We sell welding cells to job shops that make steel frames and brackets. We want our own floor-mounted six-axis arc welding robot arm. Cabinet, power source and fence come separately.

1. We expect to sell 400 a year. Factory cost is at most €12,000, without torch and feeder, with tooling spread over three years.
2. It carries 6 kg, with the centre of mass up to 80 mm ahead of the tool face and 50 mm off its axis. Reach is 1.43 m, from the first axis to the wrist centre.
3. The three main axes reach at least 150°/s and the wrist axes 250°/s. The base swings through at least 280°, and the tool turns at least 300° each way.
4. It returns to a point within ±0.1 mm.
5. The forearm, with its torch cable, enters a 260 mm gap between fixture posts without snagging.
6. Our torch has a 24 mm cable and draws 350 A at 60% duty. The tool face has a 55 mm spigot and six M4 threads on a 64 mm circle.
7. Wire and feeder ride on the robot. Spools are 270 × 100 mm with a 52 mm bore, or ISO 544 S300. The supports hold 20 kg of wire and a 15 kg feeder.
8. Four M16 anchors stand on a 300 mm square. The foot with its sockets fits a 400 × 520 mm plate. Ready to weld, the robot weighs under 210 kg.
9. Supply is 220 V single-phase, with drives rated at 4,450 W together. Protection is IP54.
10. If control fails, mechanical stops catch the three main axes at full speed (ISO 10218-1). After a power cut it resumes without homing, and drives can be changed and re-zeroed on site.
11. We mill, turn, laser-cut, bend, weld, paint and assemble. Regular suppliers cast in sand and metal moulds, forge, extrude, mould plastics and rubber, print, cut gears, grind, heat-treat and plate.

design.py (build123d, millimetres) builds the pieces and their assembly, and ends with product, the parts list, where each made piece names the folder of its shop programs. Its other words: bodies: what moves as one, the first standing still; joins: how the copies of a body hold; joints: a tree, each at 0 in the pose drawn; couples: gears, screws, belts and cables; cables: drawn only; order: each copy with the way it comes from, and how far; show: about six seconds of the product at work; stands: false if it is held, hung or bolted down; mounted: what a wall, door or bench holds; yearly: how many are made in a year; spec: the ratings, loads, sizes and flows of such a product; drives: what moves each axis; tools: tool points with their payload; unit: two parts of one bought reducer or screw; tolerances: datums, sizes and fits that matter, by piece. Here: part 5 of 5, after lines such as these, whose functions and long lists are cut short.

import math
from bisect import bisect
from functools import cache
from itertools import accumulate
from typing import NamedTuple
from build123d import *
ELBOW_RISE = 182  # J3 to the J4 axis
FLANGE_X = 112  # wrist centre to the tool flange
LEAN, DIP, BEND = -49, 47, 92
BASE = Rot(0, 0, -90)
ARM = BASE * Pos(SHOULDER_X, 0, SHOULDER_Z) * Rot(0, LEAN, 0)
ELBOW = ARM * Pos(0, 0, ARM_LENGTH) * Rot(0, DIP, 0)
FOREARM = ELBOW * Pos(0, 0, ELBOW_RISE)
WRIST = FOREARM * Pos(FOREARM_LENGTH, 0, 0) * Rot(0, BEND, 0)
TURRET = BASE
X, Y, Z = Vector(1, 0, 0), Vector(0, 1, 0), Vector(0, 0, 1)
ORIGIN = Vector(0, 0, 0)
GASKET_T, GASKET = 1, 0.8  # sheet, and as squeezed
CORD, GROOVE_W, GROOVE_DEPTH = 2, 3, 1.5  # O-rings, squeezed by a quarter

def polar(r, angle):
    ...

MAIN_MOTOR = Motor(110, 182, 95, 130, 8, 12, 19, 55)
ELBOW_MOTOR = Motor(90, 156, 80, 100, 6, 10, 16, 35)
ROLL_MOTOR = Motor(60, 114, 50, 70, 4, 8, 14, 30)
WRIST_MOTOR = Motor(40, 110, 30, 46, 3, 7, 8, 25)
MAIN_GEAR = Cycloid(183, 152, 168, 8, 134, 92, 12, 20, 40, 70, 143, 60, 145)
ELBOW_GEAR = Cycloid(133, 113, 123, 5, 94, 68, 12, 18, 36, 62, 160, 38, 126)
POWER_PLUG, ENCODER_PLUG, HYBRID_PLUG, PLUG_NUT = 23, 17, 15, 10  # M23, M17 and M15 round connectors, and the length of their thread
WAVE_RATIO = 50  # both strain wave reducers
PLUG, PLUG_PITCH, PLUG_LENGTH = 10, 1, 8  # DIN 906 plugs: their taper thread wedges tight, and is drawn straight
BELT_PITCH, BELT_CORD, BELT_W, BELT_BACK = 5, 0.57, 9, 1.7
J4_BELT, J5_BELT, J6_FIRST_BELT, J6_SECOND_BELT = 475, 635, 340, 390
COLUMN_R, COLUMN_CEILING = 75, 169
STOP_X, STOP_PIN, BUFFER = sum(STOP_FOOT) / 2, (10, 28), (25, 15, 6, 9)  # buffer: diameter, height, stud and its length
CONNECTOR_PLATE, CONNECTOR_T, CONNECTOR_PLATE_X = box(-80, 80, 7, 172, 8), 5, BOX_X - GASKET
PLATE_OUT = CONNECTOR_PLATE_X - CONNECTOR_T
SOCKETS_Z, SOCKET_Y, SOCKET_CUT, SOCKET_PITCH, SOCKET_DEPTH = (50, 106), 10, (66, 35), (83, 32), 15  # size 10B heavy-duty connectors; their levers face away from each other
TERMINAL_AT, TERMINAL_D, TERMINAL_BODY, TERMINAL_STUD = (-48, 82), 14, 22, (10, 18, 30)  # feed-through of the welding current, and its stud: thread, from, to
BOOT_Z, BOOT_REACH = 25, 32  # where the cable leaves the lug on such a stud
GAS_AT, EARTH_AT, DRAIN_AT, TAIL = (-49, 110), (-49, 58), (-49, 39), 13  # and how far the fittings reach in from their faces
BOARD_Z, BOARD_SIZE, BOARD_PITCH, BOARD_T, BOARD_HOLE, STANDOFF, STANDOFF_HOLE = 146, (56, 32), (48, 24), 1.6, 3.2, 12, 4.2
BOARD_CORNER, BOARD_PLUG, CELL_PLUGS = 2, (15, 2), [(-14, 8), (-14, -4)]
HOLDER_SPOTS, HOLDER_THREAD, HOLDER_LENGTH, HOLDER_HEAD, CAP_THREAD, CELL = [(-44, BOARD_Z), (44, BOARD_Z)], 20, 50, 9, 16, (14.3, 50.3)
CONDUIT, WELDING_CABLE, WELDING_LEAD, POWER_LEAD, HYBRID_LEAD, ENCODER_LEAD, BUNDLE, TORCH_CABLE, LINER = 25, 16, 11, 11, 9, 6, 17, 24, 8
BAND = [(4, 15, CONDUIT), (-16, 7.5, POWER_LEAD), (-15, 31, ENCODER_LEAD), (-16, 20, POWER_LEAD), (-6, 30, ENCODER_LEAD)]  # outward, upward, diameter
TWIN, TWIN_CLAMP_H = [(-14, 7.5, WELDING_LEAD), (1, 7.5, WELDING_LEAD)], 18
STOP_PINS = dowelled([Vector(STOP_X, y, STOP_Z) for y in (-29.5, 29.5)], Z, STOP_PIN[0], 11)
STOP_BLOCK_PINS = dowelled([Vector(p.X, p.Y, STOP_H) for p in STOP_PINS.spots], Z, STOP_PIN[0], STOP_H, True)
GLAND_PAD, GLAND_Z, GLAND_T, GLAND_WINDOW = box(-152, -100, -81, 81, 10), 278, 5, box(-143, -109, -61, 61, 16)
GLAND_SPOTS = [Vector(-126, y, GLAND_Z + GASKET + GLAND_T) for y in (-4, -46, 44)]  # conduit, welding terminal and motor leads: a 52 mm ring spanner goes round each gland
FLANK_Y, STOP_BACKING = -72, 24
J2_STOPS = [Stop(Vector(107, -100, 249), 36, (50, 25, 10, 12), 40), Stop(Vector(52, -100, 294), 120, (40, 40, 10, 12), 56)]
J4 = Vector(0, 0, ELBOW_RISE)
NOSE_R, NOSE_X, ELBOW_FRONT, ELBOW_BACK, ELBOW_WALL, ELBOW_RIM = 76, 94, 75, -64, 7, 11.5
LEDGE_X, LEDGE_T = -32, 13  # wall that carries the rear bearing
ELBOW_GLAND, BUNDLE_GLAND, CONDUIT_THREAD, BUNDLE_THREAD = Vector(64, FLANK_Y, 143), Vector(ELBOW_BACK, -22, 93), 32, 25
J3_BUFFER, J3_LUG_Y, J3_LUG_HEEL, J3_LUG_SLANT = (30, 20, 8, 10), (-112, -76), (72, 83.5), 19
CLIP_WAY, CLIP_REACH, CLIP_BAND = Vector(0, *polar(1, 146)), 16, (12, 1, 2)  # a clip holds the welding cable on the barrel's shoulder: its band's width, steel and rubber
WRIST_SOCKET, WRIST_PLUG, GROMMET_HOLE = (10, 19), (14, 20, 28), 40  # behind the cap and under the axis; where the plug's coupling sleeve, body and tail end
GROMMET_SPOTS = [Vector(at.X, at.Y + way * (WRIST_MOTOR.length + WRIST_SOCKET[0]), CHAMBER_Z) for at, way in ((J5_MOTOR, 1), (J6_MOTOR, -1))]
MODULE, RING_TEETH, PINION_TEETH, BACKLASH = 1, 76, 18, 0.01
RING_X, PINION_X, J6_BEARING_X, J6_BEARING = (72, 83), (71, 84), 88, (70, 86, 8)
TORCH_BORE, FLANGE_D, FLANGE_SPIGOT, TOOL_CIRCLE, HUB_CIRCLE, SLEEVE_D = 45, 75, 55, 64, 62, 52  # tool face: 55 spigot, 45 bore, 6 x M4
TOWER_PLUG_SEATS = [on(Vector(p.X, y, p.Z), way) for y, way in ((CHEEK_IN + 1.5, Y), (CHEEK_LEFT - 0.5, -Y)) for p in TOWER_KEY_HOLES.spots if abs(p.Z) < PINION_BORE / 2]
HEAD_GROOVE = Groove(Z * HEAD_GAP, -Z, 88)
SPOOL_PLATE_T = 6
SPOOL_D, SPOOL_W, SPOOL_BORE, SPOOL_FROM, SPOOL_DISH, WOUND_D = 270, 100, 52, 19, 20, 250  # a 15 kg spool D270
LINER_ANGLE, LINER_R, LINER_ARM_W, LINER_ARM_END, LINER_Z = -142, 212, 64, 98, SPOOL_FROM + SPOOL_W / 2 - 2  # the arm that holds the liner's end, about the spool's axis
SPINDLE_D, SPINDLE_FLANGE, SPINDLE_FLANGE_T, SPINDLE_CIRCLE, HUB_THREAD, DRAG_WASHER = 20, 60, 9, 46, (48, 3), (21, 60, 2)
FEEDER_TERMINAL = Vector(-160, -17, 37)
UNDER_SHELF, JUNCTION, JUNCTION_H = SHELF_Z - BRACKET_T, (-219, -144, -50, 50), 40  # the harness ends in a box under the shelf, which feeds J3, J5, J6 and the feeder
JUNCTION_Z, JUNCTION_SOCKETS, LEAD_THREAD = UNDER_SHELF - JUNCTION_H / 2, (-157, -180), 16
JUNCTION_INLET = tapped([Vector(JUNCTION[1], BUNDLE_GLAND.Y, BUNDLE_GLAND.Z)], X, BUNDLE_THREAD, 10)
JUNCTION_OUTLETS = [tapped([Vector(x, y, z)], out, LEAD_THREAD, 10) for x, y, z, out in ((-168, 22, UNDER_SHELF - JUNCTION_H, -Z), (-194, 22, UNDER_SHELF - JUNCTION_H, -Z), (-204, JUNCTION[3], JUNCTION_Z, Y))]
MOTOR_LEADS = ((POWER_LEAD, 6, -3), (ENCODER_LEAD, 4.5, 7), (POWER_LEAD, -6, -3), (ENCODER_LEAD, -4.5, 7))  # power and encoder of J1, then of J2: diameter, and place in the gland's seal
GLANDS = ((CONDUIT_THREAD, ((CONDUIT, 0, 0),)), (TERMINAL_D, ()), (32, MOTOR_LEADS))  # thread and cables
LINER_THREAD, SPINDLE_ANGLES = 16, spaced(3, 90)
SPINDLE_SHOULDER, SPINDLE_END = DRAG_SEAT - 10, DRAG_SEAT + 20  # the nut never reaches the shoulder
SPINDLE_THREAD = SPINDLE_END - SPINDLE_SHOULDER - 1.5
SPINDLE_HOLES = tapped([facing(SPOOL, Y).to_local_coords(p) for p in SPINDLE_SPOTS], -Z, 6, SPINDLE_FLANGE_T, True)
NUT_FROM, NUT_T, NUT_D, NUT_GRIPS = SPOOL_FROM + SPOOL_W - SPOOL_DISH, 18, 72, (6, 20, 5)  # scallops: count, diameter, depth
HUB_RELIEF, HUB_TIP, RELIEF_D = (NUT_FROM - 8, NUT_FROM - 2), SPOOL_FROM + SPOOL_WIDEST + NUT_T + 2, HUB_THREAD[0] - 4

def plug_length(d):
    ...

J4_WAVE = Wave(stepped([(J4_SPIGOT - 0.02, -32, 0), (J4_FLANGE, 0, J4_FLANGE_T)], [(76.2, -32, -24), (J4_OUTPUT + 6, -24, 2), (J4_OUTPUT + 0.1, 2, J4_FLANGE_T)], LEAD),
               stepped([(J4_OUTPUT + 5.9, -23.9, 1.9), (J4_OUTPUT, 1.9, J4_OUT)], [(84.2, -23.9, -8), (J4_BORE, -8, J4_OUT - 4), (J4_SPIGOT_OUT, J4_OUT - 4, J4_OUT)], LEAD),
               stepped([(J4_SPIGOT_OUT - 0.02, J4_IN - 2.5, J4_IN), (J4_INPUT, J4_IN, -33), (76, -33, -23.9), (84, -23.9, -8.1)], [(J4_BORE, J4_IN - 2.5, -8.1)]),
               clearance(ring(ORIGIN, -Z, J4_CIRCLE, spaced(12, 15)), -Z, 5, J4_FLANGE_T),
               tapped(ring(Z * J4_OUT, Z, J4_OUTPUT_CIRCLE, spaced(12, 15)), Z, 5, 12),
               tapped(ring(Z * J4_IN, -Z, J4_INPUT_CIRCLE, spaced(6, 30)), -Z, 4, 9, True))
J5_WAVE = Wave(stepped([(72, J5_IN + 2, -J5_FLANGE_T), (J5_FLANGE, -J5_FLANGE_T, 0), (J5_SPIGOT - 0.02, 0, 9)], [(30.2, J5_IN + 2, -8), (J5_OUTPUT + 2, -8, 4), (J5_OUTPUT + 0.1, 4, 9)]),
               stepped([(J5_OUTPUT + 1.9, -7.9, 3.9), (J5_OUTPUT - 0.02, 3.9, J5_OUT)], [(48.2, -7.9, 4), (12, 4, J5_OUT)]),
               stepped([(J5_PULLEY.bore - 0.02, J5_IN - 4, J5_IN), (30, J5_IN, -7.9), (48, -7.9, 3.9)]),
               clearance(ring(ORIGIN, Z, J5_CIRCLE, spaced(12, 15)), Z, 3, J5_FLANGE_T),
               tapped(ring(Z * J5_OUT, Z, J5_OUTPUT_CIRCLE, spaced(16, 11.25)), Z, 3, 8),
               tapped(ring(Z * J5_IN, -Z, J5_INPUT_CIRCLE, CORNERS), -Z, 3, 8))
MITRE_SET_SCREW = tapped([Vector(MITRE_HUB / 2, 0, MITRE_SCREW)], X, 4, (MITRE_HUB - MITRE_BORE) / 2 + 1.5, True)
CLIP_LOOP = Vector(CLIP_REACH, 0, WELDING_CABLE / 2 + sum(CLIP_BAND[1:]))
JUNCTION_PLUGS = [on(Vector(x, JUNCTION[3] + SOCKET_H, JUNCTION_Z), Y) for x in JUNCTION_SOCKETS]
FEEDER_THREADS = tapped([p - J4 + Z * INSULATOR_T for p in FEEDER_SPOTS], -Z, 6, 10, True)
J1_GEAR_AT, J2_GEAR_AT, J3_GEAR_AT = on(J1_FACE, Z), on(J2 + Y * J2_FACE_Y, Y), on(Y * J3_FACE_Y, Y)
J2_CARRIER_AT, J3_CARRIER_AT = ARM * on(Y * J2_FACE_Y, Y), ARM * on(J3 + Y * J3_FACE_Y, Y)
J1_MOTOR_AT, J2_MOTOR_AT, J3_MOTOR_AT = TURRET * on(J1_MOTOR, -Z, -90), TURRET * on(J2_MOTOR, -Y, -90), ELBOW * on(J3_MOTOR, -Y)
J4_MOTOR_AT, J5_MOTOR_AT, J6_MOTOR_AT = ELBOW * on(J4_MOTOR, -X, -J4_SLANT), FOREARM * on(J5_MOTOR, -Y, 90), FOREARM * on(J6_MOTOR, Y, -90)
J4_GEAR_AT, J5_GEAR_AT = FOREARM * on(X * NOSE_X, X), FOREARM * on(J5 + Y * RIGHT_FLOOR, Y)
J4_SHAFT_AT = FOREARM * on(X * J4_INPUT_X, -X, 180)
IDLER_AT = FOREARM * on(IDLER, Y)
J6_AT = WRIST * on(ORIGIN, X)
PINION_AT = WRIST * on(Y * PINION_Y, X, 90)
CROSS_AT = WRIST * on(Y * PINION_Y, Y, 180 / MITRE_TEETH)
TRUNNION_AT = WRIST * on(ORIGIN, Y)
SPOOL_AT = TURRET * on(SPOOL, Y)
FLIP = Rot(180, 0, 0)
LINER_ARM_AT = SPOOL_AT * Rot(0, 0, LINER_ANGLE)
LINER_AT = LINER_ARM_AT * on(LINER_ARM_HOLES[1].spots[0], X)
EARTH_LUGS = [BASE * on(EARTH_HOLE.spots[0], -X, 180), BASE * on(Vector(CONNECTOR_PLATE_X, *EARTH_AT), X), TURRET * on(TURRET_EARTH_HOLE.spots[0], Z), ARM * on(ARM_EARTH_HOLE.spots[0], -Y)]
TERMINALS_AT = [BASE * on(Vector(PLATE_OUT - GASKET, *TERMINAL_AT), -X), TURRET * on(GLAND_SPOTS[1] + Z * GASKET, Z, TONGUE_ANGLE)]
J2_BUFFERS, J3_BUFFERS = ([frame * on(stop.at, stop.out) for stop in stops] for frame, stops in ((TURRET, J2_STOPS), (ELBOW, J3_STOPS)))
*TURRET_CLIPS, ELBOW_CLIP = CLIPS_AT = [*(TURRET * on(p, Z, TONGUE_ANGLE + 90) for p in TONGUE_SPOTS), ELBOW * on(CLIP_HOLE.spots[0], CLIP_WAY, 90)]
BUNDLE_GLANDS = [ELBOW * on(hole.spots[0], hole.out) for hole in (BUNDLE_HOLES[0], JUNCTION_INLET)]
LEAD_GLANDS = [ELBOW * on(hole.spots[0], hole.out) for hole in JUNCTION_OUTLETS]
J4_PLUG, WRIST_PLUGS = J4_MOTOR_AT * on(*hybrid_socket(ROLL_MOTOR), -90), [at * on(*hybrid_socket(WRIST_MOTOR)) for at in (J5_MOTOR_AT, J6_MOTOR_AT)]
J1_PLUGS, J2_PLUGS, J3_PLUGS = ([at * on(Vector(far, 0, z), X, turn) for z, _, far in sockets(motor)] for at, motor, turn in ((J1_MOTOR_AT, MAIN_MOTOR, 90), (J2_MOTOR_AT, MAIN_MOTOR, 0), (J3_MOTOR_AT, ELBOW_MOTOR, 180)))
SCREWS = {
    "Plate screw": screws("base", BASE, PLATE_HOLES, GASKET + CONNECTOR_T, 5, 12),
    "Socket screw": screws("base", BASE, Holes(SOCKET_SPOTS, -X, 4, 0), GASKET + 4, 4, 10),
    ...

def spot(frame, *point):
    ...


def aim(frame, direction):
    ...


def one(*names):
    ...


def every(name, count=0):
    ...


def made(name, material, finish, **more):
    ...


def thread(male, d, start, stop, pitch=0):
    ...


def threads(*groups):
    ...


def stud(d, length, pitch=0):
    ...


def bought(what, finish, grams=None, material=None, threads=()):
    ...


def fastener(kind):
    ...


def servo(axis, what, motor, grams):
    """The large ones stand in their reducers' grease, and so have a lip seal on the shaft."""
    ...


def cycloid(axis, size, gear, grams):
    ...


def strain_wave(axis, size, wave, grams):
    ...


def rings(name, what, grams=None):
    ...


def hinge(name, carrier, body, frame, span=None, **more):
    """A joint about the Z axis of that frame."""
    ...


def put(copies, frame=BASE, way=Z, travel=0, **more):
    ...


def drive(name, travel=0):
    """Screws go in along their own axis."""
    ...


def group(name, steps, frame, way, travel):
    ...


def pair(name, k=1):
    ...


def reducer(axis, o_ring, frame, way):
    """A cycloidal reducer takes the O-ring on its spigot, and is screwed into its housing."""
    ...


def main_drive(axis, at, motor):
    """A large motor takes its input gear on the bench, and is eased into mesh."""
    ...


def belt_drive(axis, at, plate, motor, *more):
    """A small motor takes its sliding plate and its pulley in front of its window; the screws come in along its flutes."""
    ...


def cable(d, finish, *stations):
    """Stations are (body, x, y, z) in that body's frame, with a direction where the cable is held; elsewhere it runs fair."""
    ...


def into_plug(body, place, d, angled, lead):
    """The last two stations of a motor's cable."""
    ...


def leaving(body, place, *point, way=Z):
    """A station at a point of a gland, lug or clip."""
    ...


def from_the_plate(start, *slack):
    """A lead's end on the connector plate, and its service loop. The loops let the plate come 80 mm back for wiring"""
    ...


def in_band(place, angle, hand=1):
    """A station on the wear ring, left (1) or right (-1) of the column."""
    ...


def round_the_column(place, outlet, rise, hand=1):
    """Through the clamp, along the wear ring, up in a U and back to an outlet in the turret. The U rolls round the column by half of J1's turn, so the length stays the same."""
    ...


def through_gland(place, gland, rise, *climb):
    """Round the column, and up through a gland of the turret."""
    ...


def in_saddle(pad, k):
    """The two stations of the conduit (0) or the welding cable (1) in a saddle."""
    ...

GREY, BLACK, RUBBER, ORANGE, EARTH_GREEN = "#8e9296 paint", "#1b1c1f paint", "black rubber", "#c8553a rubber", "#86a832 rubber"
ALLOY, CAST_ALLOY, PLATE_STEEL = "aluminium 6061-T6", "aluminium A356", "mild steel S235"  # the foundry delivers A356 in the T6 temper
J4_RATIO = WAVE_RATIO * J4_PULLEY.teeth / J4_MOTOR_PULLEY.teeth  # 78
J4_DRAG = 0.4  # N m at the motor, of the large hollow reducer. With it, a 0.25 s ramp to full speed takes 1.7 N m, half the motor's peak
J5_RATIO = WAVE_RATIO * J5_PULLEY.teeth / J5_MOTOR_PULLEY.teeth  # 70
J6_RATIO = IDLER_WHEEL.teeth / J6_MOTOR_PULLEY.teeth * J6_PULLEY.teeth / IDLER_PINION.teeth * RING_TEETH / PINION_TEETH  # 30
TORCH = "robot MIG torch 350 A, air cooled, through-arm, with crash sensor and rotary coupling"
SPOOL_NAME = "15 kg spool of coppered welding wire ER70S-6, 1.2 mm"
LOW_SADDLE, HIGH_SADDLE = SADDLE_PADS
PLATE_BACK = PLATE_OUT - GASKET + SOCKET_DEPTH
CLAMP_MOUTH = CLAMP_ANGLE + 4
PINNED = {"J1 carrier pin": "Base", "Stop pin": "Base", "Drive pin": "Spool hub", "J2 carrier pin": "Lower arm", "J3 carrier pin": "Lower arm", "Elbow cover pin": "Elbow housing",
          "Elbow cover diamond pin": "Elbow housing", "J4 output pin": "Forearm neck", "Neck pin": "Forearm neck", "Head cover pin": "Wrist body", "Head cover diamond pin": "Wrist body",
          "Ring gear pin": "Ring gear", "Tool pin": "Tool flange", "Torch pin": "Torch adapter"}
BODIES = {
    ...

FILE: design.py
    "turret": one("Turret", "J1 face seal", "J1 reducer case", "J2 reducer case", *every("Main case O-ring", 2), *every("Main motor O-ring", 2), "J1 motor", "J2 motor",
                  "Gland gasket", "Gland plate", "Conduit gland", "Motor gland", "Terminal seal-2", "Welding terminal-2", "Welding lug", *every("Cable clip", 2),
                  "Liner arm", "Liner connector", "J2 front buffer", "J2 rear buffer", "Earth lug-3", *every("Guard washer", 3),
                  "Angled power plug", "Power plug", *every("Encoder plug", 2), "Spool bracket", "Spool guard", "Spindle", "Drag spring", "Thrust washer", "Drag washer", "End washer", "Spindle nut"),
    "spool": one("Spool hub", "Spool", "Welding wire", "Hub nut"),
    "lower arm": one("Lower arm", "Main carrier O-ring-2", "J2 carrier", "J3 carrier O-ring", "J3 carrier", *every("Saddle", 2), *every("Saddle pad", 2), "Earth lug-4"),
    "elbow": one("Elbow housing", "J3 reducer case", "J3 case O-ring", "J3 motor O-ring", "J3 motor", "J4 reducer case", "J4 bearing outer", "J4 motor", "J4 motor plate", "J4 belt", "Elbow gasket", "Elbow cover", "Guide seal", "Shaft cap",
                 "Elbow gland", "Feeder bracket", "Wire feeder", "Angled power plug-2", "Angled encoder plug", "Junction box", *every("Hybrid plug", 2), "Angled hybrid plug-1",
                 *every("Bundle gland", 2), *every("Lead gland", 2), "Encoder gland", "Cable clip-3", "Feeder insulator", *every("Insulating bush", 4), *every("Bush washer", 4), *every("J3 buffer", 2)),
    "forearm": one("Forearm neck", "J4 reducer output", "Guide tube", *every("Tube bushing", 2), "Fork", *every("Grommet", 2), "J5 reducer case", "J5 motor", "J6 motor", *every("Wrist motor plate", 2), "J5 belt", "Idler seat", *every("Idler bearing inner", 2),
                   "Idler spacer", "Idler washer", "J6 first belt", "J6 second belt", "J5 bearing outer", *every("Side gasket", 2), "Right cover", "Left cover",
                   *every("Key hole cap", 3), *every("Wrist plug", 2)),
    "wrist": one("Wrist body", "J5 reducer output", "J5 cap", "J5 bearing inner", "Trunnion", *every("Cross bearing outer", 2), *every("Pinion bearing outer", 2), "Bearing sleeve", "End cap", "Sleeve seal",
                 *every("Tower plug", 4), "J6 bearing outer", "Head O-ring", "Head cover", "Flange seal"),
    "flange": one("Tool flange", "Ring gear", "Wrist bushing", "J6 bearing inner", "Torch adapter", "Torch mount", "Torch neck", "Gas nozzle"),
    **{f"{axis} rotor": one(f"{axis} rotor", f"{axis} input gear") for axis in ("J1", "J2", "J3")},
    **{f"{axis} rotor": one(f"{axis} rotor", f"{axis} motor pulley") for axis in ("J4", "J5", "J6")},
    "J4 input": one("J4 wave generator", "J4 shaft", "J4 key", "J4 bearing inner", "J4 pulley"),
    "J5 input": one("J5 wave generator", "J5 pulley"),
    "idler": one("Idler pulley", *every("Idler bearing outer", 2)),
    "cross shaft": one("Cross shaft", "Shim ring", "Pulley key", "J6 pulley", "Gear key-1", "Mesh shim-1", "Mitre gear-1", *every("Cross bearing inner", 2)),
    "pinion shaft": one("Pinion shaft", "Gear key-2", "Mesh shim-2", "Mitre gear-2", "Pinion spacer", *every("Pinion bearing inner", 2)),
}

product = {
    "name": "Six-axis arc welding robot, hollow wrist, 6 kg, 1.43 m",
    "yearly": 400,
    "pieces": {
        **made("Base", "cast iron", BLACK), **made("Turret", "ductile iron", GREY), **made("Lower arm", "ductile iron", GREY),
        **made("Elbow housing", CAST_ALLOY, GREY), **made("Forearm neck", CAST_ALLOY, GREY), **made("Fork", CAST_ALLOY, GREY), **made("Wrist body", CAST_ALLOY, GREY),
        **made("Right cover", CAST_ALLOY, GREY), **made("Left cover", CAST_ALLOY, GREY), **made("Elbow cover", ALLOY, GREY), **made("Head cover", ALLOY, BLACK),
        **made("Connector plate", PLATE_STEEL, BLACK), **made("Gland plate", PLATE_STEEL, GREY), **made("Spool bracket", PLATE_STEEL, BLACK), **made("Feeder bracket", PLATE_STEEL, BLACK),
        **made("Saddle", "steel DC01", "zinc steel"), **made("Stop block", PLATE_STEEL, "blackened steel"), **made("J5 cap", PLATE_STEEL, "blackened steel"),
        **made("J4 motor plate", PLATE_STEEL, "zinc steel"), **made("Wrist motor plate", PLATE_STEEL, "zinc steel"),
        **made("Connector gasket", "rubber NBR", RUBBER), **made("Gland gasket", "rubber NBR", RUBBER), **made("Elbow gasket", "rubber NBR", RUBBER), **made("Side gasket", "rubber NBR", "#8e9296 rubber"),
        **made("Battery board", "FR4", "green"), **made("Twin pad", "rubber NBR", RUBBER), **made("Feeder insulator", "phenolic laminate", "#6b4226 plastic"),
        **made("Wear ring", "acetal (POM)", "white plastic"), **made("Clamp bar", PLATE_STEEL, "zinc steel"), **made("Clamp pad", "rubber NBR", RUBBER), **made("Saddle pad", "rubber NBR", RUBBER),
        **made("J4 shaft", ALLOY, "aluminium"), **made("Guide tube", ALLOY, "aluminium"),
        **{k: v for name in ("J4 pulley", "J4 motor pulley", "J5 pulley", "J5 motor pulley", "J6 pulley", "J6 motor pulley", "Idler pulley") for k, v in made(name, ALLOY, "aluminium").items()},
        **made("Idler seat", ALLOY, "aluminium"), **made("Trunnion", "steel C45", "steel"), **made("Cross shaft", "alloy steel 42CrMo4", "steel"), **made("Bearing sleeve", "free-cutting steel 11SMnPb30", "steel"),
        **made("Pinion shaft", "alloy steel 42CrMo4", "steel"), **made("Ring gear", "alloy steel 42CrMo4", "steel"),
        **made("Tool flange", "alloy steel 42CrMo4", "blackened steel"), **made("Torch adapter", ALLOY, BLACK),
        **made("Spool guard", "PC", "clear"), **made("Drag washer", "felt", "grey felt"), **made("Drag spring", "spring steel", "steel"),
        **made("Spindle", "steel C45", "zinc steel", threads=[*threads(SPINDLE_HOLES), thread(True, 10, Z * SPINDLE_END, Z * (SPINDLE_END - SPINDLE_THREAD))]),
        **made("Spool hub", "acetal (POM)", "black plastic", threads=[thread(True, HUB_THREAD[0], Z * HUB_TIP, Z * HUB_RELIEF[1], HUB_THREAD[1])]),
        **made("Hub nut", "acetal (POM)", "black plastic", threads=[thread(False, HUB_THREAD[0], ORIGIN, Z * NUT_T, HUB_THREAD[1])]),
        **made("Liner arm", PLATE_STEEL, BLACK),
        **servo("J1", "1.5 kW 5 N m", MAIN_MOTOR, 7000), **servo("J2", "1.5 kW 5 N m", MAIN_MOTOR, 7000), **servo("J3", "750 W 2.4 N m", ELBOW_MOTOR, 3600),
        **servo("J4", "400 W 1.27 N m", ROLL_MOTOR, 1500), **servo("J5", "150 W 0.48 N m", WRIST_MOTOR, 750), **servo("J6", "150 W 0.48 N m", WRIST_MOTOR, 750),
        **cycloid("J1", "60N", MAIN_GEAR, 8900), **cycloid("J2", "60N", MAIN_GEAR, 8900), **cycloid("J3", "25N", ELBOW_GEAR, 3800),
        **strain_wave("J4", "size 32, large bore,", J4_WAVE, 2700), **strain_wave("J5", "size 20", J5_WAVE, 700),
        **rings("J4 bearing", "ball bearing 6813-2RS, 65 x 85 x 10", 130), **rings("J5 bearing", "ball bearing 6811-2RS, 55 x 72 x 9", 83), **rings("J6 bearing", "crossed roller bearing RA7008, 70 x 86 x 8", 100),
        **rings("Idler bearing", "BEARING 688"), **rings("Cross bearing", "BEARING 6900"), **rings("Pinion bearing", "BEARING 6901"),
        "Mitre gear": bought("case-hardened mitre gear, module 1.25, 20 teeth, lapped, bore 10 with keyway", "blackened steel", 30, "steel", threads(MITRE_SET_SCREW)),
        "Gear key": bought("parallel key DIN 6885 A 3 x 3 x 14", "steel", material="steel"), "J4 key": bought("parallel key DIN 6885 A 3 x 3 x 14, for the J4 pulley", "steel", material="steel"),
        "Pulley key": bought("parallel key DIN 6885 A 3 x 3 x 20", "steel", material="steel"),
        "Shim ring": bought("spacer ring 10.1 x 13.5 x 3", "steel", material="steel"), "Mesh shim": bought("shim ring 10.1 x 13.5 x 0.5, from a set in steps of 0.02", "steel", material="steel"),
        "Pinion spacer": bought("bearing spacer 12.2 x 15 x 25", "steel", material="steel"), "Idler spacer": bought("bearing spacer 8.2 x 10 x 10", "steel", material="steel"),
        **{name: bought(f"timing belt HTD {length}-5M-{BELT_W}", RUBBER, round(length / 28), "rubber") for name, length in
           (("J4 belt", J4_BELT), ("J5 belt", J5_BELT), ("J6 first belt", J6_FIRST_BELT), ("J6 second belt", J6_SECOND_BELT))},
        **{name: bought(f"ORING {bore}x{CORD}", RUBBER, material="rubber NBR") for name, bore in
           (("Main carrier O-ring", MAIN_GEAR.o_ring), ("Main motor O-ring", MAIN_MOTOR.spigot), ("J3 carrier O-ring", ELBOW_GEAR.o_ring), ("J3 motor O-ring", ELBOW_MOTOR.spigot), ("Head O-ring", HEAD_GROOVE.bore))},
        "Main case O-ring": bought("O-ring 145 x 2", RUBBER, material="rubber NBR"), "J3 case O-ring": bought("O-ring 107 x 2", RUBBER, material="rubber NBR"),
        "Guide seal": bought("lip seal 54 x 65 x 6", RUBBER, 8, "rubber NBR"), "Sleeve seal": bought("lip seal 52 x 62 x 5", RUBBER, 6, "rubber NBR"),
        "Flange seal": bought("lip seal 75 x 85 x 6", RUBBER, 10, "rubber NBR"), "End cap": bought("sealing end cap 28 x 4", "#8e9296 rubber", 4, "rubber NBR"),
        "Shaft cap": bought("push-in shaft end cap 62 x 17", "#8e9296 rubber", 14, "rubber NBR"), "Tower plug": bought("push-in sealing plug for a 4 mm hole, 4 long", "#8e9296 rubber", material="rubber NBR"),
        "Key hole cap": bought("sealing end cap 14 x 4", "#8e9296 rubber", 1, "rubber NBR"), "Wrist bushing": bought("push-in edge bushing for a 45 mm bore", RUBBER, 4, "rubber EPDM"),
        "Grommet": bought("conical diaphragm grommet 40 x 15", RUBBER, 6, "rubber EPDM"), "Tube bushing": bought("push-in edge bushing for a 50 mm bore", RUBBER, 4, "rubber EPDM"),
        "Hose grommet": bought("sleeve grommet 14 x 8", RUBBER, 1, "rubber NBR"), "Earth lug": bought("angled ring terminal M5 for 2.5 mm2", "tin", 2, "copper"),
        **{name: bought(what, "nickel", 22, "brass", stud(PLUG, TAIL, PLUG_PITCH)) for name, what in (("Gas inlet", "bulkhead gas coupling M10 x 1 for 6 mm hose"),
           ("Grease outlet", "bulkhead fitting M10 x 1 with screw cap, for 8 mm hose"), ("Drain fitting", "push-in fitting M10 x 1 for 8 mm hose"))},
        "Junction box": bought("die-cast terminal box 100 x 75 x 40, IP65, with two M15 hybrid sockets", BLACK, 340, threads=[
            *threads(JUNCTION_INLET, *JUNCTION_OUTLETS), *[thread(True, HYBRID_PLUG, p.position, p.position - Y * (PLUG_NUT + 1), 1) for p in JUNCTION_PLUGS]]),
        "Liner connector": bought("wire liner connector M16 x 1.5 with flared inlet", "black plastic", 12, "PA6", stud(LINER_THREAD, SPOOL_PLATE_T + 1)),
        "J1 face seal": bought("V-ring V-300L, stretched onto a 290 mm seat, 8 wide as fitted", RUBBER, 38, "rubber NBR"), "Buffer": bought("polyurethane buffer 25 x 15 with M6 stud", RUBBER, 16, "TPU", stud(*BUFFER[2:])),
        **{name: bought("polyurethane buffer {} x {} with M{} stud, 95 Shore A".format(*size), "#8e9296 rubber", grams, "TPU", stud(*size[2:])) for name, size, grams in
           (("J2 front buffer", J2_STOPS[0].size, 95), ("J2 rear buffer", J2_STOPS[1].size, 85), ("J3 buffer", J3_BUFFER, 30))},
        "Cable clip": bought(f"rubber-lined P-clip DIN 3016, {WELDING_CABLE} x {CLIP_BAND[0]}", "zinc steel", 9, "steel"),
        "Conduit gland": bought("conduit gland M32 x 1.5", "black plastic", 30, "PA6", stud(GLANDS[0][0], GLAND_T + 1)),
        "Welding lug": bought("cable lug 70 mm2 with M10 nut and insulating boot, 400 A", "black plastic", 55, threads=[thread(False, TERMINAL_STUD[0], Z * TERMINAL_STUD[1], Z * (TERMINAL_STUD[2] + 2))]),
        "Motor gland": bought("cable gland M32 x 1.5 with four-hole seal", "black plastic", 32, "PA6", stud(GLANDS[2][0], GLAND_T + 1)),
        "Elbow gland": bought("swivelling conduit gland M32 x 1.5", "black plastic", 34, "PA6", stud(CONDUIT_THREAD, GLAND_T + 1)),
        "Bundle gland": bought("cable gland M25 x 1.5", "black plastic", 20, "PA6", stud(BUNDLE_THREAD, GLAND_T + 1)),
        **{name: bought(f"cable gland M16 x 1.5 for {d} mm", "black plastic", 9, "PA6", stud(LEAD_THREAD, GLAND_T + 1)) for name, d in (("Lead gland", HYBRID_LEAD), ("Encoder gland", ENCODER_LEAD))},
        "Cell holder": bought("panel holder for one AA cell, M20 x 1.5, IP67", "black plastic", 14, "PA6", [*stud(HOLDER_THREAD, CONNECTOR_T + 1), thread(False, CAP_THREAD, Z * HOLDER_HEAD, Z * (HOLDER_HEAD - 7), 1)]),
        "Cell cap": bought("screw cap M16 x 1 of a panel holder, with its spring contact", "nickel", 14, "brass", stud(CAP_THREAD, 5, 1)), "Cell": bought("primary lithium cell ER14505, size AA, 3.6 V 2.4 Ah", "#6a3d9a plastic", 18),
        "Insulating bush": bought("flanged insulating bush for M6, 10 x 8.5, flange 26 x 4, of fabric laminate", "#6b4226 plastic", 3, "phenolic laminate"),
        "Bush washer": bought("extra large washer 6.6 x 22 x 2, ISO 7094", "zinc steel", 5, "steel"), "Guard washer": {"bought": "NYLON M5"},
        **{name: bought(f"keyed round plug M{d}, {what}", "nickel", round(d ** 3 / 170), threads=[thread(False, d, -Z * PLUG_NUT, ORIGIN, 1)]) for name, d, what in (
            ("Power plug", POWER_PLUG, "6 poles 28 A 630 V"), ("Angled power plug", POWER_PLUG, "6 poles 28 A 630 V, angled"),
            ("Encoder plug", ENCODER_PLUG, "12 poles 3 A 60 V"), ("Angled encoder plug", ENCODER_PLUG, "12 poles 3 A 60 V, angled"),
            ("Hybrid plug", HYBRID_PLUG, "4 poles 14 A 630 V and 8 poles 3 A 60 V"), ("Angled hybrid plug", HYBRID_PLUG, "4 poles 14 A 630 V and 8 poles 3 A 60 V, angled"),
            ("Wrist plug", HYBRID_PLUG, "4 poles 14 A 630 V and 8 poles 3 A 60 V, with long coupling sleeve"))},
        "Power socket": bought("supply inlet from the cabinet, heavy-duty connector 10B, 20 contacts 16 A 500 V, 12 contacts 10 A and earth, keyed", "#9a9da0 paint", 190),
        "Encoder socket": bought("heavy-duty connector 10B, 42 crimp contacts, 10 A 250 V, keyed", "#9a9da0 paint", 180),
        "Socket gasket": bought("flange gasket for a 10B bulkhead housing", RUBBER, 2, "rubber NBR"), "Terminal seal": bought("flat seal 14 x 22 x 1", RUBBER, 1, "rubber NBR"),
        "Welding terminal": bought("insulated welding feed-through 400 A, M14 x 1", "black plastic", 70, threads=[*stud(TERMINAL_D, TAIL), thread(True, TERMINAL_STUD[0], Z * TERMINAL_STUD[2], Z * TERMINAL_STUD[1])]),
        "Terminal nut": {"bought": "ISO4032 M10"},  # it takes the lug of the welding source's lead

        "Standoff": {"bought": f"STANDOFF M3x{STANDOFF}"}, "Idler washer": bought("hardened spacer washer 4.3 x 10 x 2", "blackened steel", 1, "steel"), "Spindle nut": {"bought": "ISO7040 M10"},
        "Thrust washer": bought("support washer 20 x 28 x 2, DIN 988", "steel", 5, "steel"), "End washer": bought("large washer 10.5 x 30 x 2.5, ISO 7093", "zinc steel", 12, "steel"),
        "Spool": bought(SPOOL_NAME, "black plastic", 700, "PS"), "Welding wire": bought(SPOOL_NAME, "copper", 15000),
        "Wire feeder": bought("four-roll wire feeder 24 V 80 W with gas valve", "#23332c paint", 3600, threads=threads(FEEDER_THREADS)),
        "Torch mount": bought(TORCH, "#1f1f24 plastic", 1150), "Torch neck": bought(TORCH, "#55534f paint", 330), "Gas nozzle": bought(TORCH, "nickel", 90),
        **{name: fastener(kind) for name, kind in SCREWS.items()},
    },
    "bodies": {body: copies + [copy for name, kind in SCREWS.items() if kind.body == body for copy in every(name)] for body, copies in BODIES.items()},
    # Bearing rings and gears that are bonded take a retaining compound of medium strength, and can be drawn again.
    "joins": [[*one(a, b), how] for a, b, how in [
        *[(copy, "Connector plate", "press") for copy in every("Standoff", 4)],  # they clinch themselves in
        ("J4 bearing outer", "Elbow housing", "glue"), ("J4 bearing inner", "J4 shaft", "press"), ("Guide seal", "Elbow cover", "press"), ("Shaft cap", "Elbow cover", "press"),
        *[(copy, "Guide tube", "press") for copy in every("Tube bushing", 2)], ("Hose grommet", "Base", "press"), ("J1 face seal", "Turret", "press"), ("Wrist bushing", "Ring gear", "press"),
        *[(copy, "Fork", "press") for copy in every("Grommet", 2) + every("Key hole cap", 3)], *[(copy, seat, "press") for name, seat in PINNED.items() for copy in every(name)],
        *[(copy, "Idler pulley", "glue") for copy in every("Idler bearing outer", 2)],
        ("J5 bearing outer", "Fork", "glue"), ("J5 bearing inner", "Trunnion", "press"), ("J6 bearing inner", "Ring gear", "press"),
        *[(f"{name} bearing {which}-{k}", seat, how) for name, shaft, bore in (("Cross", "Cross shaft", "Trunnion"), ("Pinion", "Pinion shaft", "Bearing sleeve"))
          for which, seat, how in (("inner", shaft, "press"), ("outer", bore, "glue")) for k in (1, 2)],
        ("Mitre gear-1", "Cross shaft", "glue"), ("Mitre gear-2", "Pinion shaft", "glue"),
        ("End cap", "Wrist body", "press"), ("Sleeve seal", "Wrist body", "press"), ("Flange seal", "Head cover", "press"), *[(copy, "Wrist body", "press") for copy in every("Tower plug", 4)],
    ]],
    # The controller bars the poses in which the arm would meet its own base, and one corner of the ranges: with J3 more than 77 degrees down, J4 stays within 150 degrees, or a side cover would meet the lower arm.
    "joints": [
        hinge("J1", "base", "turret", BASE * J1_GEAR_AT * Pos(0, 0, 30), [-165, 165]),
        hinge("J2", "turret", "lower arm", J2_CARRIER_AT * Pos(0, 0, 30), [-75 - LEAN, 135 - LEAN]),
        hinge("J3", "lower arm", "elbow", J3_CARRIER_AT * Pos(0, 0, 27), [-170 - DIP, 83 - DIP]),
        hinge("J4", "elbow", "forearm", J4_GEAR_AT, [-180, 180]),
        hinge("J5", "forearm", "wrist", TRUNNION_AT, [-130 - BEND, 130 - BEND]),
        hinge("J6", "wrist", "flange", J6_AT * Pos(0, 0, J6_BEARING_X + 4), [-360, 360]),
        hinge("J1 rotor", "turret", "J1 rotor", J1_MOTOR_AT), hinge("J2 rotor", "turret", "J2 rotor", J2_MOTOR_AT), hinge("J3 rotor", "elbow", "J3 rotor", J3_MOTOR_AT),
        hinge("J4 input", "elbow", "J4 input", J4_GEAR_AT), hinge("J4 rotor", "elbow", "J4 rotor", J4_MOTOR_AT * FLIP),
        hinge("J5 input", "forearm", "J5 input", J5_GEAR_AT), hinge("J5 rotor", "forearm", "J5 rotor", J5_MOTOR_AT * FLIP),
        hinge("pinion shaft", "wrist", "pinion shaft", PINION_AT * Pos(0, 0, 45)), hinge("cross shaft", "wrist", "cross shaft", CROSS_AT * Pos(0, 0, 37)),
        hinge("idler", "forearm", "idler", IDLER_AT * Pos(0, 0, 9)), hinge("J6 rotor", "forearm", "J6 rotor", J6_MOTOR_AT),
        hinge("spool", "turret", "spool", SPOOL_AT * Pos(0, 0, 40), holds_by=one("Drag washer", "Spool hub")),
    ],
    "couples": [
        {"follows": "J1 rotor", "drive": "J1", "ratio": MAIN_GEAR.ratio, "between": one("J1 input gear", "J1 carrier"), "unit": True},
        {"follows": "J2 rotor", "drive": "J2", "ratio": -MAIN_GEAR.ratio, "between": one("J2 input gear", "J2 carrier"), "unit": True},
        {"follows": "J3 rotor", "drive": "J3", "ratio": ELBOW_GEAR.ratio, "between": one("J3 input gear", "J3 carrier"), "unit": True},
        {"follows": "J4 input", "drive": "J4", "ratio": -WAVE_RATIO, "between": one("J4 wave generator", "J4 reducer output"), "unit": True},
        {"follows": "J4 rotor", "drive": "J4 input", "between": one("J4 motor pulley", "J4 pulley"), "belt": "J4 belt-1"},
        {"follows": "J5 input", "drive": "J5", "ratio": -WAVE_RATIO, "between": one("J5 wave generator", "J5 reducer output"), "unit": True},
        {"follows": "J5 rotor", "drive": "J5 input", "between": one("J5 motor pulley", "J5 pulley"), "belt": "J5 belt-1"},
        {"follows": "pinion shaft", "drive": "J6", "ratio": -RING_TEETH / PINION_TEETH, "between": one("Pinion shaft", "Ring gear")},
        {"follows": "cross shaft", "drive": "pinion shaft", "ratio": -1, "between": every("Mitre gear", 2)},
        # The cross shaft rides on the wrist, so its belts also run when J5 bends; the controller cancels that, and here it is left out
        {"follows": "idler", "drive": "cross shaft", "between": one("Idler pulley", "J6 pulley"), "belt": "J6 second belt-1"},
        {"follows": "J6 rotor", "drive": "idler", "between": one("J6 motor pulley", "Idler pulley"), "belt": "J6 first belt-1"},
    ],
    # Rated and peak torque: the motor's, times the ratio, times the gearing's efficiency, and no more than the reducer bears; at J6, than the second belt; at the peak of J1 and J2, than their amplifiers' current limit.
    "drives": [{"joint": axis, "by": one(f"{axis} motor", f"{axis} rotor"), "rated": round(min(torque * ratio * efficiency, limit[0])), "peak": round(min(2.5 * torque * ratio * efficiency, limit[1])),
                "speed": speed, "brake": True, **({"with": "J5"} if axis == "J6" else {})} for axis, torque, ratio, efficiency, limit, speed in (
        ("J1", 5, MAIN_GEAR.ratio, 0.85, (600, 1286), 175), ("J2", 5, MAIN_GEAR.ratio, 0.85, (600, 1286), 175), ("J3", 2.4, ELBOW_GEAR.ratio, 0.8, (245, 612), 185),
        ("J4", 1.27 - J4_DRAG, J4_RATIO, 0.7, (53, 106), 330), ("J5", 0.48, J5_RATIO, 0.72, (25, 56), 360), ("J6", 0.48, J6_RATIO, 0.82, (14, 24), 600))],
    "tools": [{"on": "Tool flange-1", "at": spot(WRIST, FLANGE_X, 0, 0), "payload_kg": 6}],
    # Rails, all from the cabinet through the two sockets on the base; the cabinet fuses them, and its stop circuit cuts the motor rails and the brake rail.
    #   motor rails   3 x 220 V from six amplifiers, power socket: J1, J2 6 A (limited to 12.5 A peak) on 1.5 mm2; J3 3 A (8 A) on 1 mm2; J4 2.4 A (6 A) on 0.75 mm2; J5, J6 1.6 A (4 A) on 0.5 mm2
    #   earth         from the power socket to a lug on the base and one on the connector plate, and in each motor's cable to its frame, which earths its link; a strap earths the lower arm
    #   brake rail    24 V 3 A, one relay output a motor, power socket, in each motor's power cable
    #   feeder rail   24 V 5 A from the welding source, power socket: feeder motor and gas valve, in the conduit
    #   encoder rail  5 V 1 A and a serial pair each, encoder socket; the crash sensor's contact returns on it to the stop circuit
    #   back-up rail  3.6 V 1 mA from two cells, by the battery board's diodes, to the six encoders, spliced in at the encoder socket
    #   welding rail  350 A at 60% duty, 271 A rms, all insulated from the arm: on two extra flexible leads of 35 mm2 through J1, which run 35 K warm,
    #                 on 70 mm2 from the turret's terminal to the feeder, and on through the torch cable; it returns by the work's own lead
    #   gas           from the gas inlet through the conduit to the feeder's valve, and on through the torch cable
    "cables": [
        # conduit: the loose cores of J3 to J6 and of the feeder, and the gas hose, fill half of it; its corrugations are left off
        cable(CONDUIT, RUBBER, *through_gland(BAND[0], GLAND_SPOTS[0], 143), ("turret", -102, -88, 398), ("turret", -7, -165, 355), ("turret", 104, -186, 281), ("turret", 224, -179, 305),
              ("lower arm", 78, -173, -34), ("lower arm", 93, -170, 15), *in_saddle(LOW_SADDLE, 0), ("lower arm", 49, -142, 225), ("lower arm", 38, -107, 327), ("lower arm", 18, -140, 423), *in_saddle(HIGH_SADDLE, 0),
              ("elbow", -105, -270, 60), ("elbow", -48, -285, 162), *[("elbow", ELBOW_GLAND.X, y, ELBOW_GLAND.Z, Y) for y in (-140, FLANK_Y + GLAND_T)]),
        # its power cores and its encoder cores, each in a sleeve, and the gas hose enter it at the clamp
        *[cable(d, RUBBER, *from_the_plate(*loop), in_band(place, CLAMP_MOUTH)) for d, place, loop in (
            (11, (4, 10.5), [(PLATE_BACK, SOCKET_Y + 17, SOCKETS_Z[0]), (-210, 23, 55), (-169, -7, 84), (-138, -15, 80), (-115, -3, 61)]),
            (8, (8, 20), [(PLATE_BACK, SOCKET_Y + 20, SOCKETS_Z[1] - 6), (-183, 16, 126), (-157, 8, 128), (-131, 3, 115), (-113, 10, 85)]),
            (6, (0, 20), [(PLATE_OUT + TAIL, *GAS_AT), (-194, -31, 135), (-174, 0, 143), (-153, 20, 129), (-111, 14, 66)]))],
        # J1 and J2: power with brake, and encoder
        *[cable(d, ORANGE if row == 0 else RUBBER, *from_the_plate((PLATE_BACK, SOCKET_Y + dy, SOCKETS_Z[row] + 6), *slack), *through_gland(place, GLAND_SPOTS[2] + Vector(x, y, 0), 112, climb), *onward)
          for place, (d, x, y), (dy, row, slack, climb, onward) in zip(BAND[1:], MOTOR_LEADS, (
            (-17, 0, [(-161, -43, 81), (-130, -47, 75), (-108, -33, 60), (-97, 27, 38)], (-85, 58, 223),
             [("turret", -100, 55, 349), ("turret", -39, 89, 364), *into_plug("turret", J1_PLUGS[0], POWER_PLUG, True, 0)]),
            (-14, 1, [(-168, -32, 133), (-132, -38, 122), (-107, -27, 97), (-96, 0, 73)], (-70, 69, 188),
             [("turret", -92, 80, 385), ("turret", -20, 138, 440), *into_plug("turret", J1_PLUGS[1], ENCODER_PLUG, False, 20)]),
            (-3, 0, [(-164, -26, 82), (-129, -41, 85), (-105, -38, 74), (-91, -19, 58)], (-79, 56, 206),
             [("turret", -101, 100, 356), ("turret", 40, 135, 298), ("turret", 110, 180, 232), *into_plug("turret", J2_PLUGS[0], POWER_PLUG, False, 20)]),
            (4, 1, [(-186, 0, 124), (-168, -7, 127), (-134, -18, 125), (-99, -11, 100)], (-67, 81, 195),
             [("turret", -85, 100, 352), ("turret", 45, 133, 321), ("turret", 115, 212, 268), *into_plug("turret", J2_PLUGS[1], ENCODER_PLUG, False, 18)])))],
        # twin leads from the cells to the battery board, and from there to the encoder socket
        *[cable(2.5, RUBBER, ("base", PLATE_OUT + HOLDER_LENGTH, y, z, X), ("base", -182, (y + u) / 2, z + v / 2), ("base", -200, u, z + v, -X), ("base", -226, u, z + v, -X)) for (y, z), (u, v) in zip(HOLDER_SPOTS, CELL_PLUGS)],
        cable(3, RUBBER, ("base", -226, BOARD_PLUG[0], BOARD_Z + BOARD_PLUG[1], X), ("base", -208, 22, 132), ("base", PLATE_BACK, 30, SOCKETS_Z[1] + 10, -X)),
        # earth leads, and the strap across J2
        cable(4, EARTH_GREEN, *from_the_plate((PLATE_BACK, SOCKET_Y - 28, SOCKETS_Z[0] + 13), (-201, -13, 77), (-165, 6, 135), (-129, 1, 127), (-112, -6, 77)), leaving("base", EARTH_LUGS[0], 7, 0, 10, way=-Z)),
        cable(4, EARTH_GREEN, ("base", PLATE_BACK, SOCKET_Y - 28, SOCKETS_Z[0] - 13, X), ("base", -210, -30, 48), leaving("base", EARTH_LUGS[1], 7, 0, 10, way=-Z)),
        cable(4, EARTH_GREEN, leaving("turret", EARTH_LUGS[2], 7, 0, 10), ("turret", 22, -138, 308), ("turret", 62, -162, 410), ("lower arm", 30, -162, 30), leaving("lower arm", EARTH_LUGS[3], 7, 0, 10, way=-Z)),
        # J1's drain hose, with its service loop
        cable(8, RUBBER, ("base", 0, 0, COLUMN_CEILING - 16, -Z), ("base", -55, 0, DRAIN_AT[1], -X), ("base", -82, 0, DRAIN_AT[1], -X), ("base", -106, 4, 34), ("base", -163, 43, 41),
              ("base", -185, 33, 51), ("base", -193, -33, 59), ("base", PLATE_OUT + TAIL, *DRAIN_AT, -X)),
        # the conduit's cores go on through the elbow in a sleeve, to the junction box; J4's hybrid lead branches off inside, with slack to draw its motor out
        cable(BUNDLE, RUBBER, ("elbow", ELBOW_GLAND.X, FLANK_Y - 14, ELBOW_GLAND.Z + 3, Y), *[("elbow", x, BUNDLE_GLAND.Y, BUNDLE_GLAND.Z, -X) for x in (LEDGE_X + LEDGE_T, ELBOW_BACK, JUNCTION[1] - GLAND_T)]),
        cable(HYBRID_LEAD, RUBBER, *[("elbow", *p) for p in ((40, -34, 112), (55, 20, 100), (40, 55, 75), (-1, 68, 79), (-11, 68, 114))], *into_plug("elbow", J4_PLUG, HYBRID_PLUG, True, 0)),
        # J3: power with brake, and encoder
        cable(HYBRID_LEAD, RUBBER, *[leaving("elbow", LEAD_GLANDS[0], 0, 0, z) for z in (-GLAND_T, 20)], ("elbow", -145, 58, 0), ("elbow", -90, 105, -50), ("elbow", 20, 130, -76), *into_plug("elbow", J3_PLUGS[0], POWER_PLUG, True, 0)),
        cable(ENCODER_LEAD, RUBBER, *[leaving("elbow", LEAD_GLANDS[1], 0, 0, z) for z in (-GLAND_T, 20)], ("elbow", -162, 68, -2), ("elbow", -95, 120, -54), ("elbow", 10, 175, -70), *into_plug("elbow", J3_PLUGS[1], ENCODER_PLUG, True, 12)),
        # the feeder's lead and gas hose, in one sleeve
        cable(HYBRID_LEAD, RUBBER, *[leaving("elbow", LEAD_GLANDS[2], 0, 0, z) for z in (-GLAND_T, 20)], ("elbow", -215, 99, 124, Z), ("elbow", -226, 70, 151, -Y), ("elbow", -226, -8, 151, -Y)),
        # J5 and J6: one hybrid cable each, beside the torch cable through J4; the loop behind the elbow gives them slack to twist
        *[cable(HYBRID_LEAD, RUBBER, ("elbow", *spot(JUNCTION_PLUGS[k], 0, 0, plug_length(HYBRID_PLUG)), Y), ("elbow", -140 - 14 * k, 124, 142, Z), ("elbow", -108, 50, ELBOW_RISE + dz, -Y), ("elbow", -79, 16, ELBOW_RISE + dz, X),
                ("forearm", 128, 16, dz, X), *onward, leaving("forearm", WRIST_PLUGS[k], 0, 0, WRIST_PLUG[2], way=-Z)) for k, dz, onward in (
            (0, 8, [("forearm", 240, 30, -12), ("forearm", 343, 3, -20, X), ("forearm", 370, 3, -20, X), ("forearm", GROMMET_SPOTS[0].X, 31, -20, Y)]),
            (1, -8, [("forearm", 235, 2, -28), ("forearm", 343, -11, -16, X), ("forearm", 366, -11, -16, X), ("forearm", GROMMET_SPOTS[1].X - 28, GROMMET_SPOTS[1].Y, -20, X)]))],
        # welding current through J1: two leads side by side from terminal to terminal, in a U of their own on the column's other side, 15 of their diameters high
        *[cable(WELDING_LEAD, RUBBER, *from_the_plate((PLATE_OUT - GASKET + TAIL, TERMINAL_AT[0] + aside, TERMINAL_AT[1]), *slack), *round_the_column(place, GLAND_SPOTS[1] + Vector(aside, 0, GASKET - TAIL), 126, -1))
          for place, aside, slack in zip(TWIN, (WELDING_LEAD / 2, -WELDING_LEAD / 2), (
            [(-180, -26, 105), (-155, -2, 102), (-135, 14, 77), (-117, 0, 43)], [(-167, -48, 119), (-140, -32, 117), (-122, -20, 94), (-115, -31, 49)]))],
        # welding cable: outside the lower arm and over the elbow's shoulder. Only 440 mm are free across J2, so that it never hangs as low as the stop block
        cable(WELDING_CABLE, RUBBER, leaving("turret", TERMINALS_AT[1], BOOT_REACH, 0, BOOT_Z, way=X), *[leaving("turret", clip, *CLIP_LOOP + Y * y, way=-Y) for clip, y in zip(TURRET_CLIPS, (0, -6))],
              ("turret", 64, -213, 288, Vector(10, -2, 2)), ("lower arm", 14, -190, 23, Vector(3, 4, 9)), *in_saddle(LOW_SADDLE, 1), ("lower arm", 12, -166, 325), *in_saddle(HIGH_SADDLE, 1),
              ("elbow", -49, -184, 22), ("elbow", 2, -218, 181), ("elbow", 73, -133, 236), *[leaving("elbow", ELBOW_CLIP, *CLIP_LOOP + Y * y, way=Y) for y in (-8, 50)], ("elbow", *FEEDER_TERMINAL + J4, -X)),
        # wire liner, from its arm to the feeder's inlet: 1.7 m, for the arm at full stretch
        cable(LINER, RUBBER, ("turret", *spot(TURRET.inverse() * LINER_AT, 0, 0, 20), Vector(aim(TURRET.inverse() * LINER_AT, Z))), ("turret", -380, 225, 685), ("turret", -560, 210, 655), ("turret", -860, 170, 535),
              ("turret", -1090, 110, 490), ("turret", -1180, 35, 585), ("turret", -1085, 0, 716), ("turret", -840, 0, 888), ("elbow", -346, 0, ELBOW_RISE, X)),
        # the bare wire, from the spool through the guard's window
        cable(1.2, "copper", *[("turret", *spot(TURRET.inverse() * LINER_ARM_AT, *p, LINER_Z)) for p in (polar(WOUND_D / 2 + 0.6, 53), (LINER_R - 1, 0))]),
        # torch cable: current, wire, gas and the crash sensor's leads. It is long enough for the straight wrist, and bows up between the fork's arms as J5 bends
        cable(TORCH_CABLE, RUBBER, ("elbow", -104, 0, ELBOW_RISE, X), ("forearm", 122, 0, 0, X), ("forearm", 430, 0, 0, X), ("forearm", 572, 0, 37, X), ("wrist", 45, 0, 0, X), ("wrist", 169, 0, 0, X)),
    ],
    # The endless belts are not wound but laid over their pulleys' open sides, with the motors slid in
    "order": [
        put("Base"), put("Drain fitting", BASE, -Z, 180), put("Hose grommet", BASE, -X, 180), put("Earth lug-1", BASE, -X, 180), put("Earth screw-1", BASE, -X, 180),
        put("Wear ring", BASE, Z, 180), put(["Clamp pad", "Twin pad"], BASE, Z, 180), put(every("Clamp bar", 2), BASE, Z, 160), drive("Clamp screw", 190), drive("Twin clamp screw", 190),
        drive("J1 carrier pin"), put("Main carrier O-ring", BASE, Z, 30),
        *group("turret", [put("Turret"), put("J1 face seal", TURRET, -Z, 15), *reducer("J1", "Main case O-ring-1", TURRET, -Z)], BASE, Z, 40),
        drive("J1 carrier screw"), put("Main motor O-ring", TURRET, Z, 30), *main_drive("J1", J1_MOTOR_AT, MAIN_MOTOR), drive("J1 fill plug"),
        drive("Stop pin"), put("Stop block", BASE, Z, 30), drive("Stop screw"), put("Buffer-1", BASE, -Y, 12), put("Buffer-2", BASE, Y, 12),
        put("Gland gasket", TURRET, Z, 20), *group("gland plate", [put("Gland plate"), put("Terminal seal-2", TURRET, Z, 10), put("Welding terminal-2", TURRET, Z, 20)], TURRET, Z, 20),
        drive("Gland plate screw"), put(["Conduit gland", "Motor gland"], TURRET, Z, 20), put("Welding lug", TURRET, Z, 25),
        *[put(f"{name}-{k + 1}", place, Z, 15) for k, place in enumerate(TURRET_CLIPS) for name in ("Cable clip", "Tongue clip screw")],
        put("Earth lug-3", TURRET, Z, 20), drive("Turret earth screw"), *reducer("J2", "Main case O-ring-2", TURRET, -Y), put("J2 front buffer", J2_BUFFERS[0], Z, 15), put("J2 rear buffer", J2_BUFFERS[1], Z, 15),
        *group("lower arm", [put("Lower arm"), drive("J2 carrier pin"), drive("J3 carrier pin"), put(["Main carrier O-ring-2", "J3 carrier O-ring"], ARM, Y, 20),
                             put(every("Saddle pad", 2), ARM, -Y, 20), put(every("Saddle", 2), ARM, -Y, 35), drive("Arm saddle screw"), put("Earth lug-4", ARM, -Y, 60), drive("Arm earth screw", 60)], ARM, -Y, 40),
        drive("J2 carrier screw"), drive("J2 drain plug"), put("Main motor O-ring-2", TURRET, Y, 50), *main_drive("J2", J2_MOTOR_AT, MAIN_MOTOR), drive("J2 fill plug"),
        *group("elbow", [
            put("Elbow housing"), *reducer("J3", "J3 case O-ring", ELBOW, -Y), *[put(copy, place, Z, 12) for copy, place in zip(every("J3 buffer", 2), J3_BUFFERS)], put("Elbow gland", ELBOW, -Y, 15), put("Bundle gland-1", ELBOW, -X, 15),
            *group("J4 reducer", [put(["J4 reducer case", "J4 reducer output", "J4 wave generator"]), put("J4 shaft", ELBOW, -X, 20), drive("J4 shaft screw"), put(pair("J4 bearing"), ELBOW, -X, 45),
                                  put("J4 key", J4_SHAFT_AT, X, 15)], ELBOW, X, 170),
            drive("J4 case screw"), put("J4 pulley", ELBOW, -X, 45), drive("J4 pulley screw", 55), drive("J4 key plug"),
            *belt_drive("J4", J4_MOTOR_AT, "J4 motor plate", ROLL_MOTOR, put("Angled hybrid plug", J4_PLUG, Z, 14)), put("J4 belt", in_place="wound"),
            drive("Elbow cover pin"), drive("Elbow cover diamond pin"), put("Elbow gasket", ELBOW, -X, 20), *group("elbow cover", [put("Elbow cover"), put(["Guide seal", "Shaft cap"], ELBOW, -X, 12)], ELBOW, -X, 25), drive("Elbow cover screw"),
            put("Cable clip-3", ELBOW_CLIP, Z, 15), drive("Clip screw"),
        ], ELBOW, Y, 50),
        drive("J3 carrier screw"), drive("J3 drain plug"), put("J3 motor O-ring", ELBOW, Y, 20), *main_drive("J3", J3_MOTOR_AT, ELBOW_MOTOR), drive("J3 fill plug"),
        *group("neck", [put("Forearm neck"), drive("J4 output pin"), drive("Neck pin")], FOREARM, X, 20),
        put("Guide tube", FOREARM, X, 430), drive("J4 output screw"), put("Tube bushing-1", FOREARM, -X, 15), put("Tube bushing-2", FOREARM, X, 240),
        put("Fork", FOREARM, X, 20), drive("Neck screw"), put(every("Key hole cap", 3), FOREARM, X, 12),
        *group("wrist", [
            put("Wrist body"), put("Sleeve seal", WRIST, X, 40),
            *group("output", [put("Ring gear"), drive("Ring gear pin"), put(pair("J6 bearing"), WRIST, X, 15), put("Tool flange", WRIST, X, 15), drive("Flange screw"), put("Wrist bushing", WRIST, -X, 15)], WRIST, X, 45),
            drive("Head cover pin"), drive("Head cover diamond pin"), put("Head O-ring", WRIST, X, 25), put("Head cover", WRIST, X, 25), drive("Head cover screw"), put("Flange seal", WRIST, X, 20), drive("J6 fill plug"), put("J5 cap", WRIST, Y, 8),
        ], FOREARM, X, 160),
        put(["J5 reducer case", "J5 reducer output", "J5 wave generator"], FOREARM, -Y, 40), drive("J5 case screw"), drive("J5 output screw"),
        *[put(copy, WRIST * place, -Z, 8) for copy, place in zip(every("Tower plug", 4), TOWER_PLUG_SEATS)],
        *group("pinion", [put("Pinion shaft"), put(pair("Pinion bearing", 1), WRIST, -X, 60), put("Pinion spacer", WRIST, -X, 55), put(pair("Pinion bearing", 2), WRIST, -X, 25), put("Bearing sleeve", WRIST, X, 65),
                          put("Mesh shim-2", WRIST, -X, 20), put("Gear key-2", PINION_AT, X, 15), put("Mitre gear-2", WRIST, -X, 20), drive("Pinion gear screw")], WRIST, -X, 125), drive("Sleeve screw", 26), put("End cap", WRIST, -X, 12),
        *group("trunnion", [put("Cross shaft"), put(pair("Cross bearing", 1), WRIST, -Y, 25), put(pair("Cross bearing", 2), WRIST, Y, 35), put("Trunnion", WRIST, Y, 60), put(pair("J5 bearing"), WRIST, -Y, 45),
                            put("Shim ring", WRIST, Y, 30), put("Mesh shim-1", WRIST, -Y, 20), put(["Pulley key", "Gear key-1"], CROSS_AT, X, 15), put("Mitre gear-1", WRIST, -Y, 20), drive("Cross gear screw")], FOREARM, Y, 60),
        drive("Trunnion screw"), put("J5 pulley", FOREARM, -Y, 20), drive("J5 pulley screw"), *belt_drive("J5", J5_MOTOR_AT, "Wrist motor plate-1", WRIST_MOTOR), put("J5 belt", in_place="wound"),
        put("J6 pulley", FOREARM, Y, 35), drive("J6 pulley screw", 70), put("Idler seat", FOREARM, Y, 20), drive("Idler seat screw"),
        *group("idler", [put("Idler pulley"), put(pair("Idler bearing", 1), FOREARM, -Y, 10), put("Idler spacer", FOREARM, Y, 25), put(pair("Idler bearing", 2), FOREARM, Y, 15)], FOREARM, Y, 30),
        put("Idler washer", FOREARM, Y, 20), drive("Idler screw"), *belt_drive("J6", J6_MOTOR_AT, "Wrist motor plate-2", WRIST_MOTOR), put("J6 first belt", in_place="wound"), put("J6 second belt", in_place="wound"),
        put(every("Wrist plug", 2), FOREARM, -Z, 85), put(every("Grommet", 2), FOREARM, -Z, 70),
        put("Side gasket-1", FOREARM, -Y, 25), put("Right cover", FOREARM, -Y, 25), drive("Right cover screw"), put("Side gasket-2", FOREARM, Y, 25), put("Left cover", FOREARM, Y, 25), drive("Left cover screw"),
        *[put(copy, place, Z, 14) for copy, place in zip(("Angled power plug-1", "Encoder plug-1", "Power plug-1", "Encoder plug-2", "Angled power plug-2", "Angled encoder plug-1"), J1_PLUGS + J2_PLUGS + J3_PLUGS)],
        put("Connector gasket", BASE, -X, 20),
        *group("connector plate", [put("Connector plate"), put(every("Standoff", 4), BASE, -X, 15), put("Battery board", BASE, X, 15), drive("Board screw"),
                                   put([*every("Socket gasket", 2), "Terminal seal"], BASE, -X, 10), put(["Power socket", "Encoder socket", "Welding terminal"], BASE, -X, 20),
                                   drive("Socket screw"), put(["Gas inlet", "Grease outlet", *every("Cell holder", 2)], BASE, -X, 55), put("Earth lug-2", BASE, X, 20), put("Earth screw-2", BASE, X, 20)], BASE, -X, 60),
        drive("Plate screw"), put("Terminal nut", BASE, -X, 20), put(every("Cell", 2), BASE, -X, 60), put(every("Cell cap", 2), BASE, -X, 10),
        put("Feeder bracket", ELBOW, -X, 20), drive("Feeder bracket screw"), put("Feeder insulator", ELBOW, Z, 20), put("Wire feeder", ELBOW, Z, 30),
        put(every("Insulating bush", 4), ELBOW, -Z, 15), put(every("Bush washer", 4), ELBOW, -Z, 15), drive("Feeder screw"),
        *group("junction box", [put("Junction box"), *[put(copy, place, Z, 12) for copy, place in zip(("Bundle gland-2", "Lead gland-1", "Encoder gland", "Lead gland-2"), BUNDLE_GLANDS[1:] + LEAD_GLANDS)]], ELBOW, -Z, 50),
        drive("Junction screw"), put(every("Hybrid plug", 2), ELBOW, Y, 14),
        *group("spool holder", [put("Spool bracket"), put("Spindle", TURRET, Y, 20), put("Liner arm", TURRET, -Y, 110), drive("Spindle screw"), put("Spool guard", TURRET, Y, 140),
                                put(every("Guard washer", 3), TURRET, Y, 125), drive("Guard screw"), put("Liner connector", LINER_AT, Z, 15)], TURRET, Y, 30), drive("Spool bracket screw"),
        put("Drag washer", TURRET, Y, 130), *group("spool hub", [put("Spool hub"), drive("Drive pin")], TURRET, Y, 130),
        *[put(copy, TURRET, Y, 130) for copy in ("Thrust washer", "Drag spring", "End washer", "Spindle nut", ["Spool", "Welding wire"], "Hub nut")],
        drive("Tool pin"), put("Torch adapter", WRIST, X, 15), drive("Adapter screw"), drive("Torch pin"), put(["Torch mount", "Torch neck", "Gas nozzle"], WRIST, X, 15), drive("Torch screw"),
    ],
    "show": [
        {"move": {"J1": -40, "J2": 55, "J3": -35, "J4": 25, "J5": -25, "J6": -90}, "seconds": 1.4},
        {"move": {"J1": -30, "J2": 82, "J3": -42, "J4": 18, "J5": -45, "J6": -190}, "seconds": 0.9},
        {"move": {"J1": 0, "J2": 72, "J3": -27, "J4": 0, "J5": -48, "J6": 0, "spool": 40}, "seconds": 1.3, "steady": True},
        {"move": {"J1": 30, "J2": 82, "J3": -42, "J4": -18, "J5": -45, "J6": 190, "spool": 80}, "seconds": 1.3, "steady": True},
        {"move": {"J1": 0, "J2": 0, "J3": 0, "J4": 0, "J5": 0, "J6": 0}, "seconds": 1.4},
    ],
    # Both pins of J1's stop take its shear, so they stay round; their holes are reamed in one clamping, and any spare block fits any base.
    "tolerances": {name: {"features": [{"at": list(p - Z * holes.depth / 2), "d": holes.d, "size": "H7", "position": 0.02} for p in holes.spots]}
                   for name, holes in (("Base", STOP_PINS), ("Stop block", STOP_BLOCK_PINS))},
    "stands": False, "mounted": ["Base-1"],
    "spec": {"grams": 190000, "volts": 220, "watts": 4450, "ip": 54, "mates": [["Base-1", "holes 300"], ["Tool flange-1", f"PCD {TOOL_CIRCLE}"]],
             "loads": [{"on": copy, "newtons": 10 * kg, "way": [0, 0, -1]} for copy, kg in (("Tool flange-1", 6), ("Spindle-1", 20), ("Feeder bracket-1", 15))]},
}
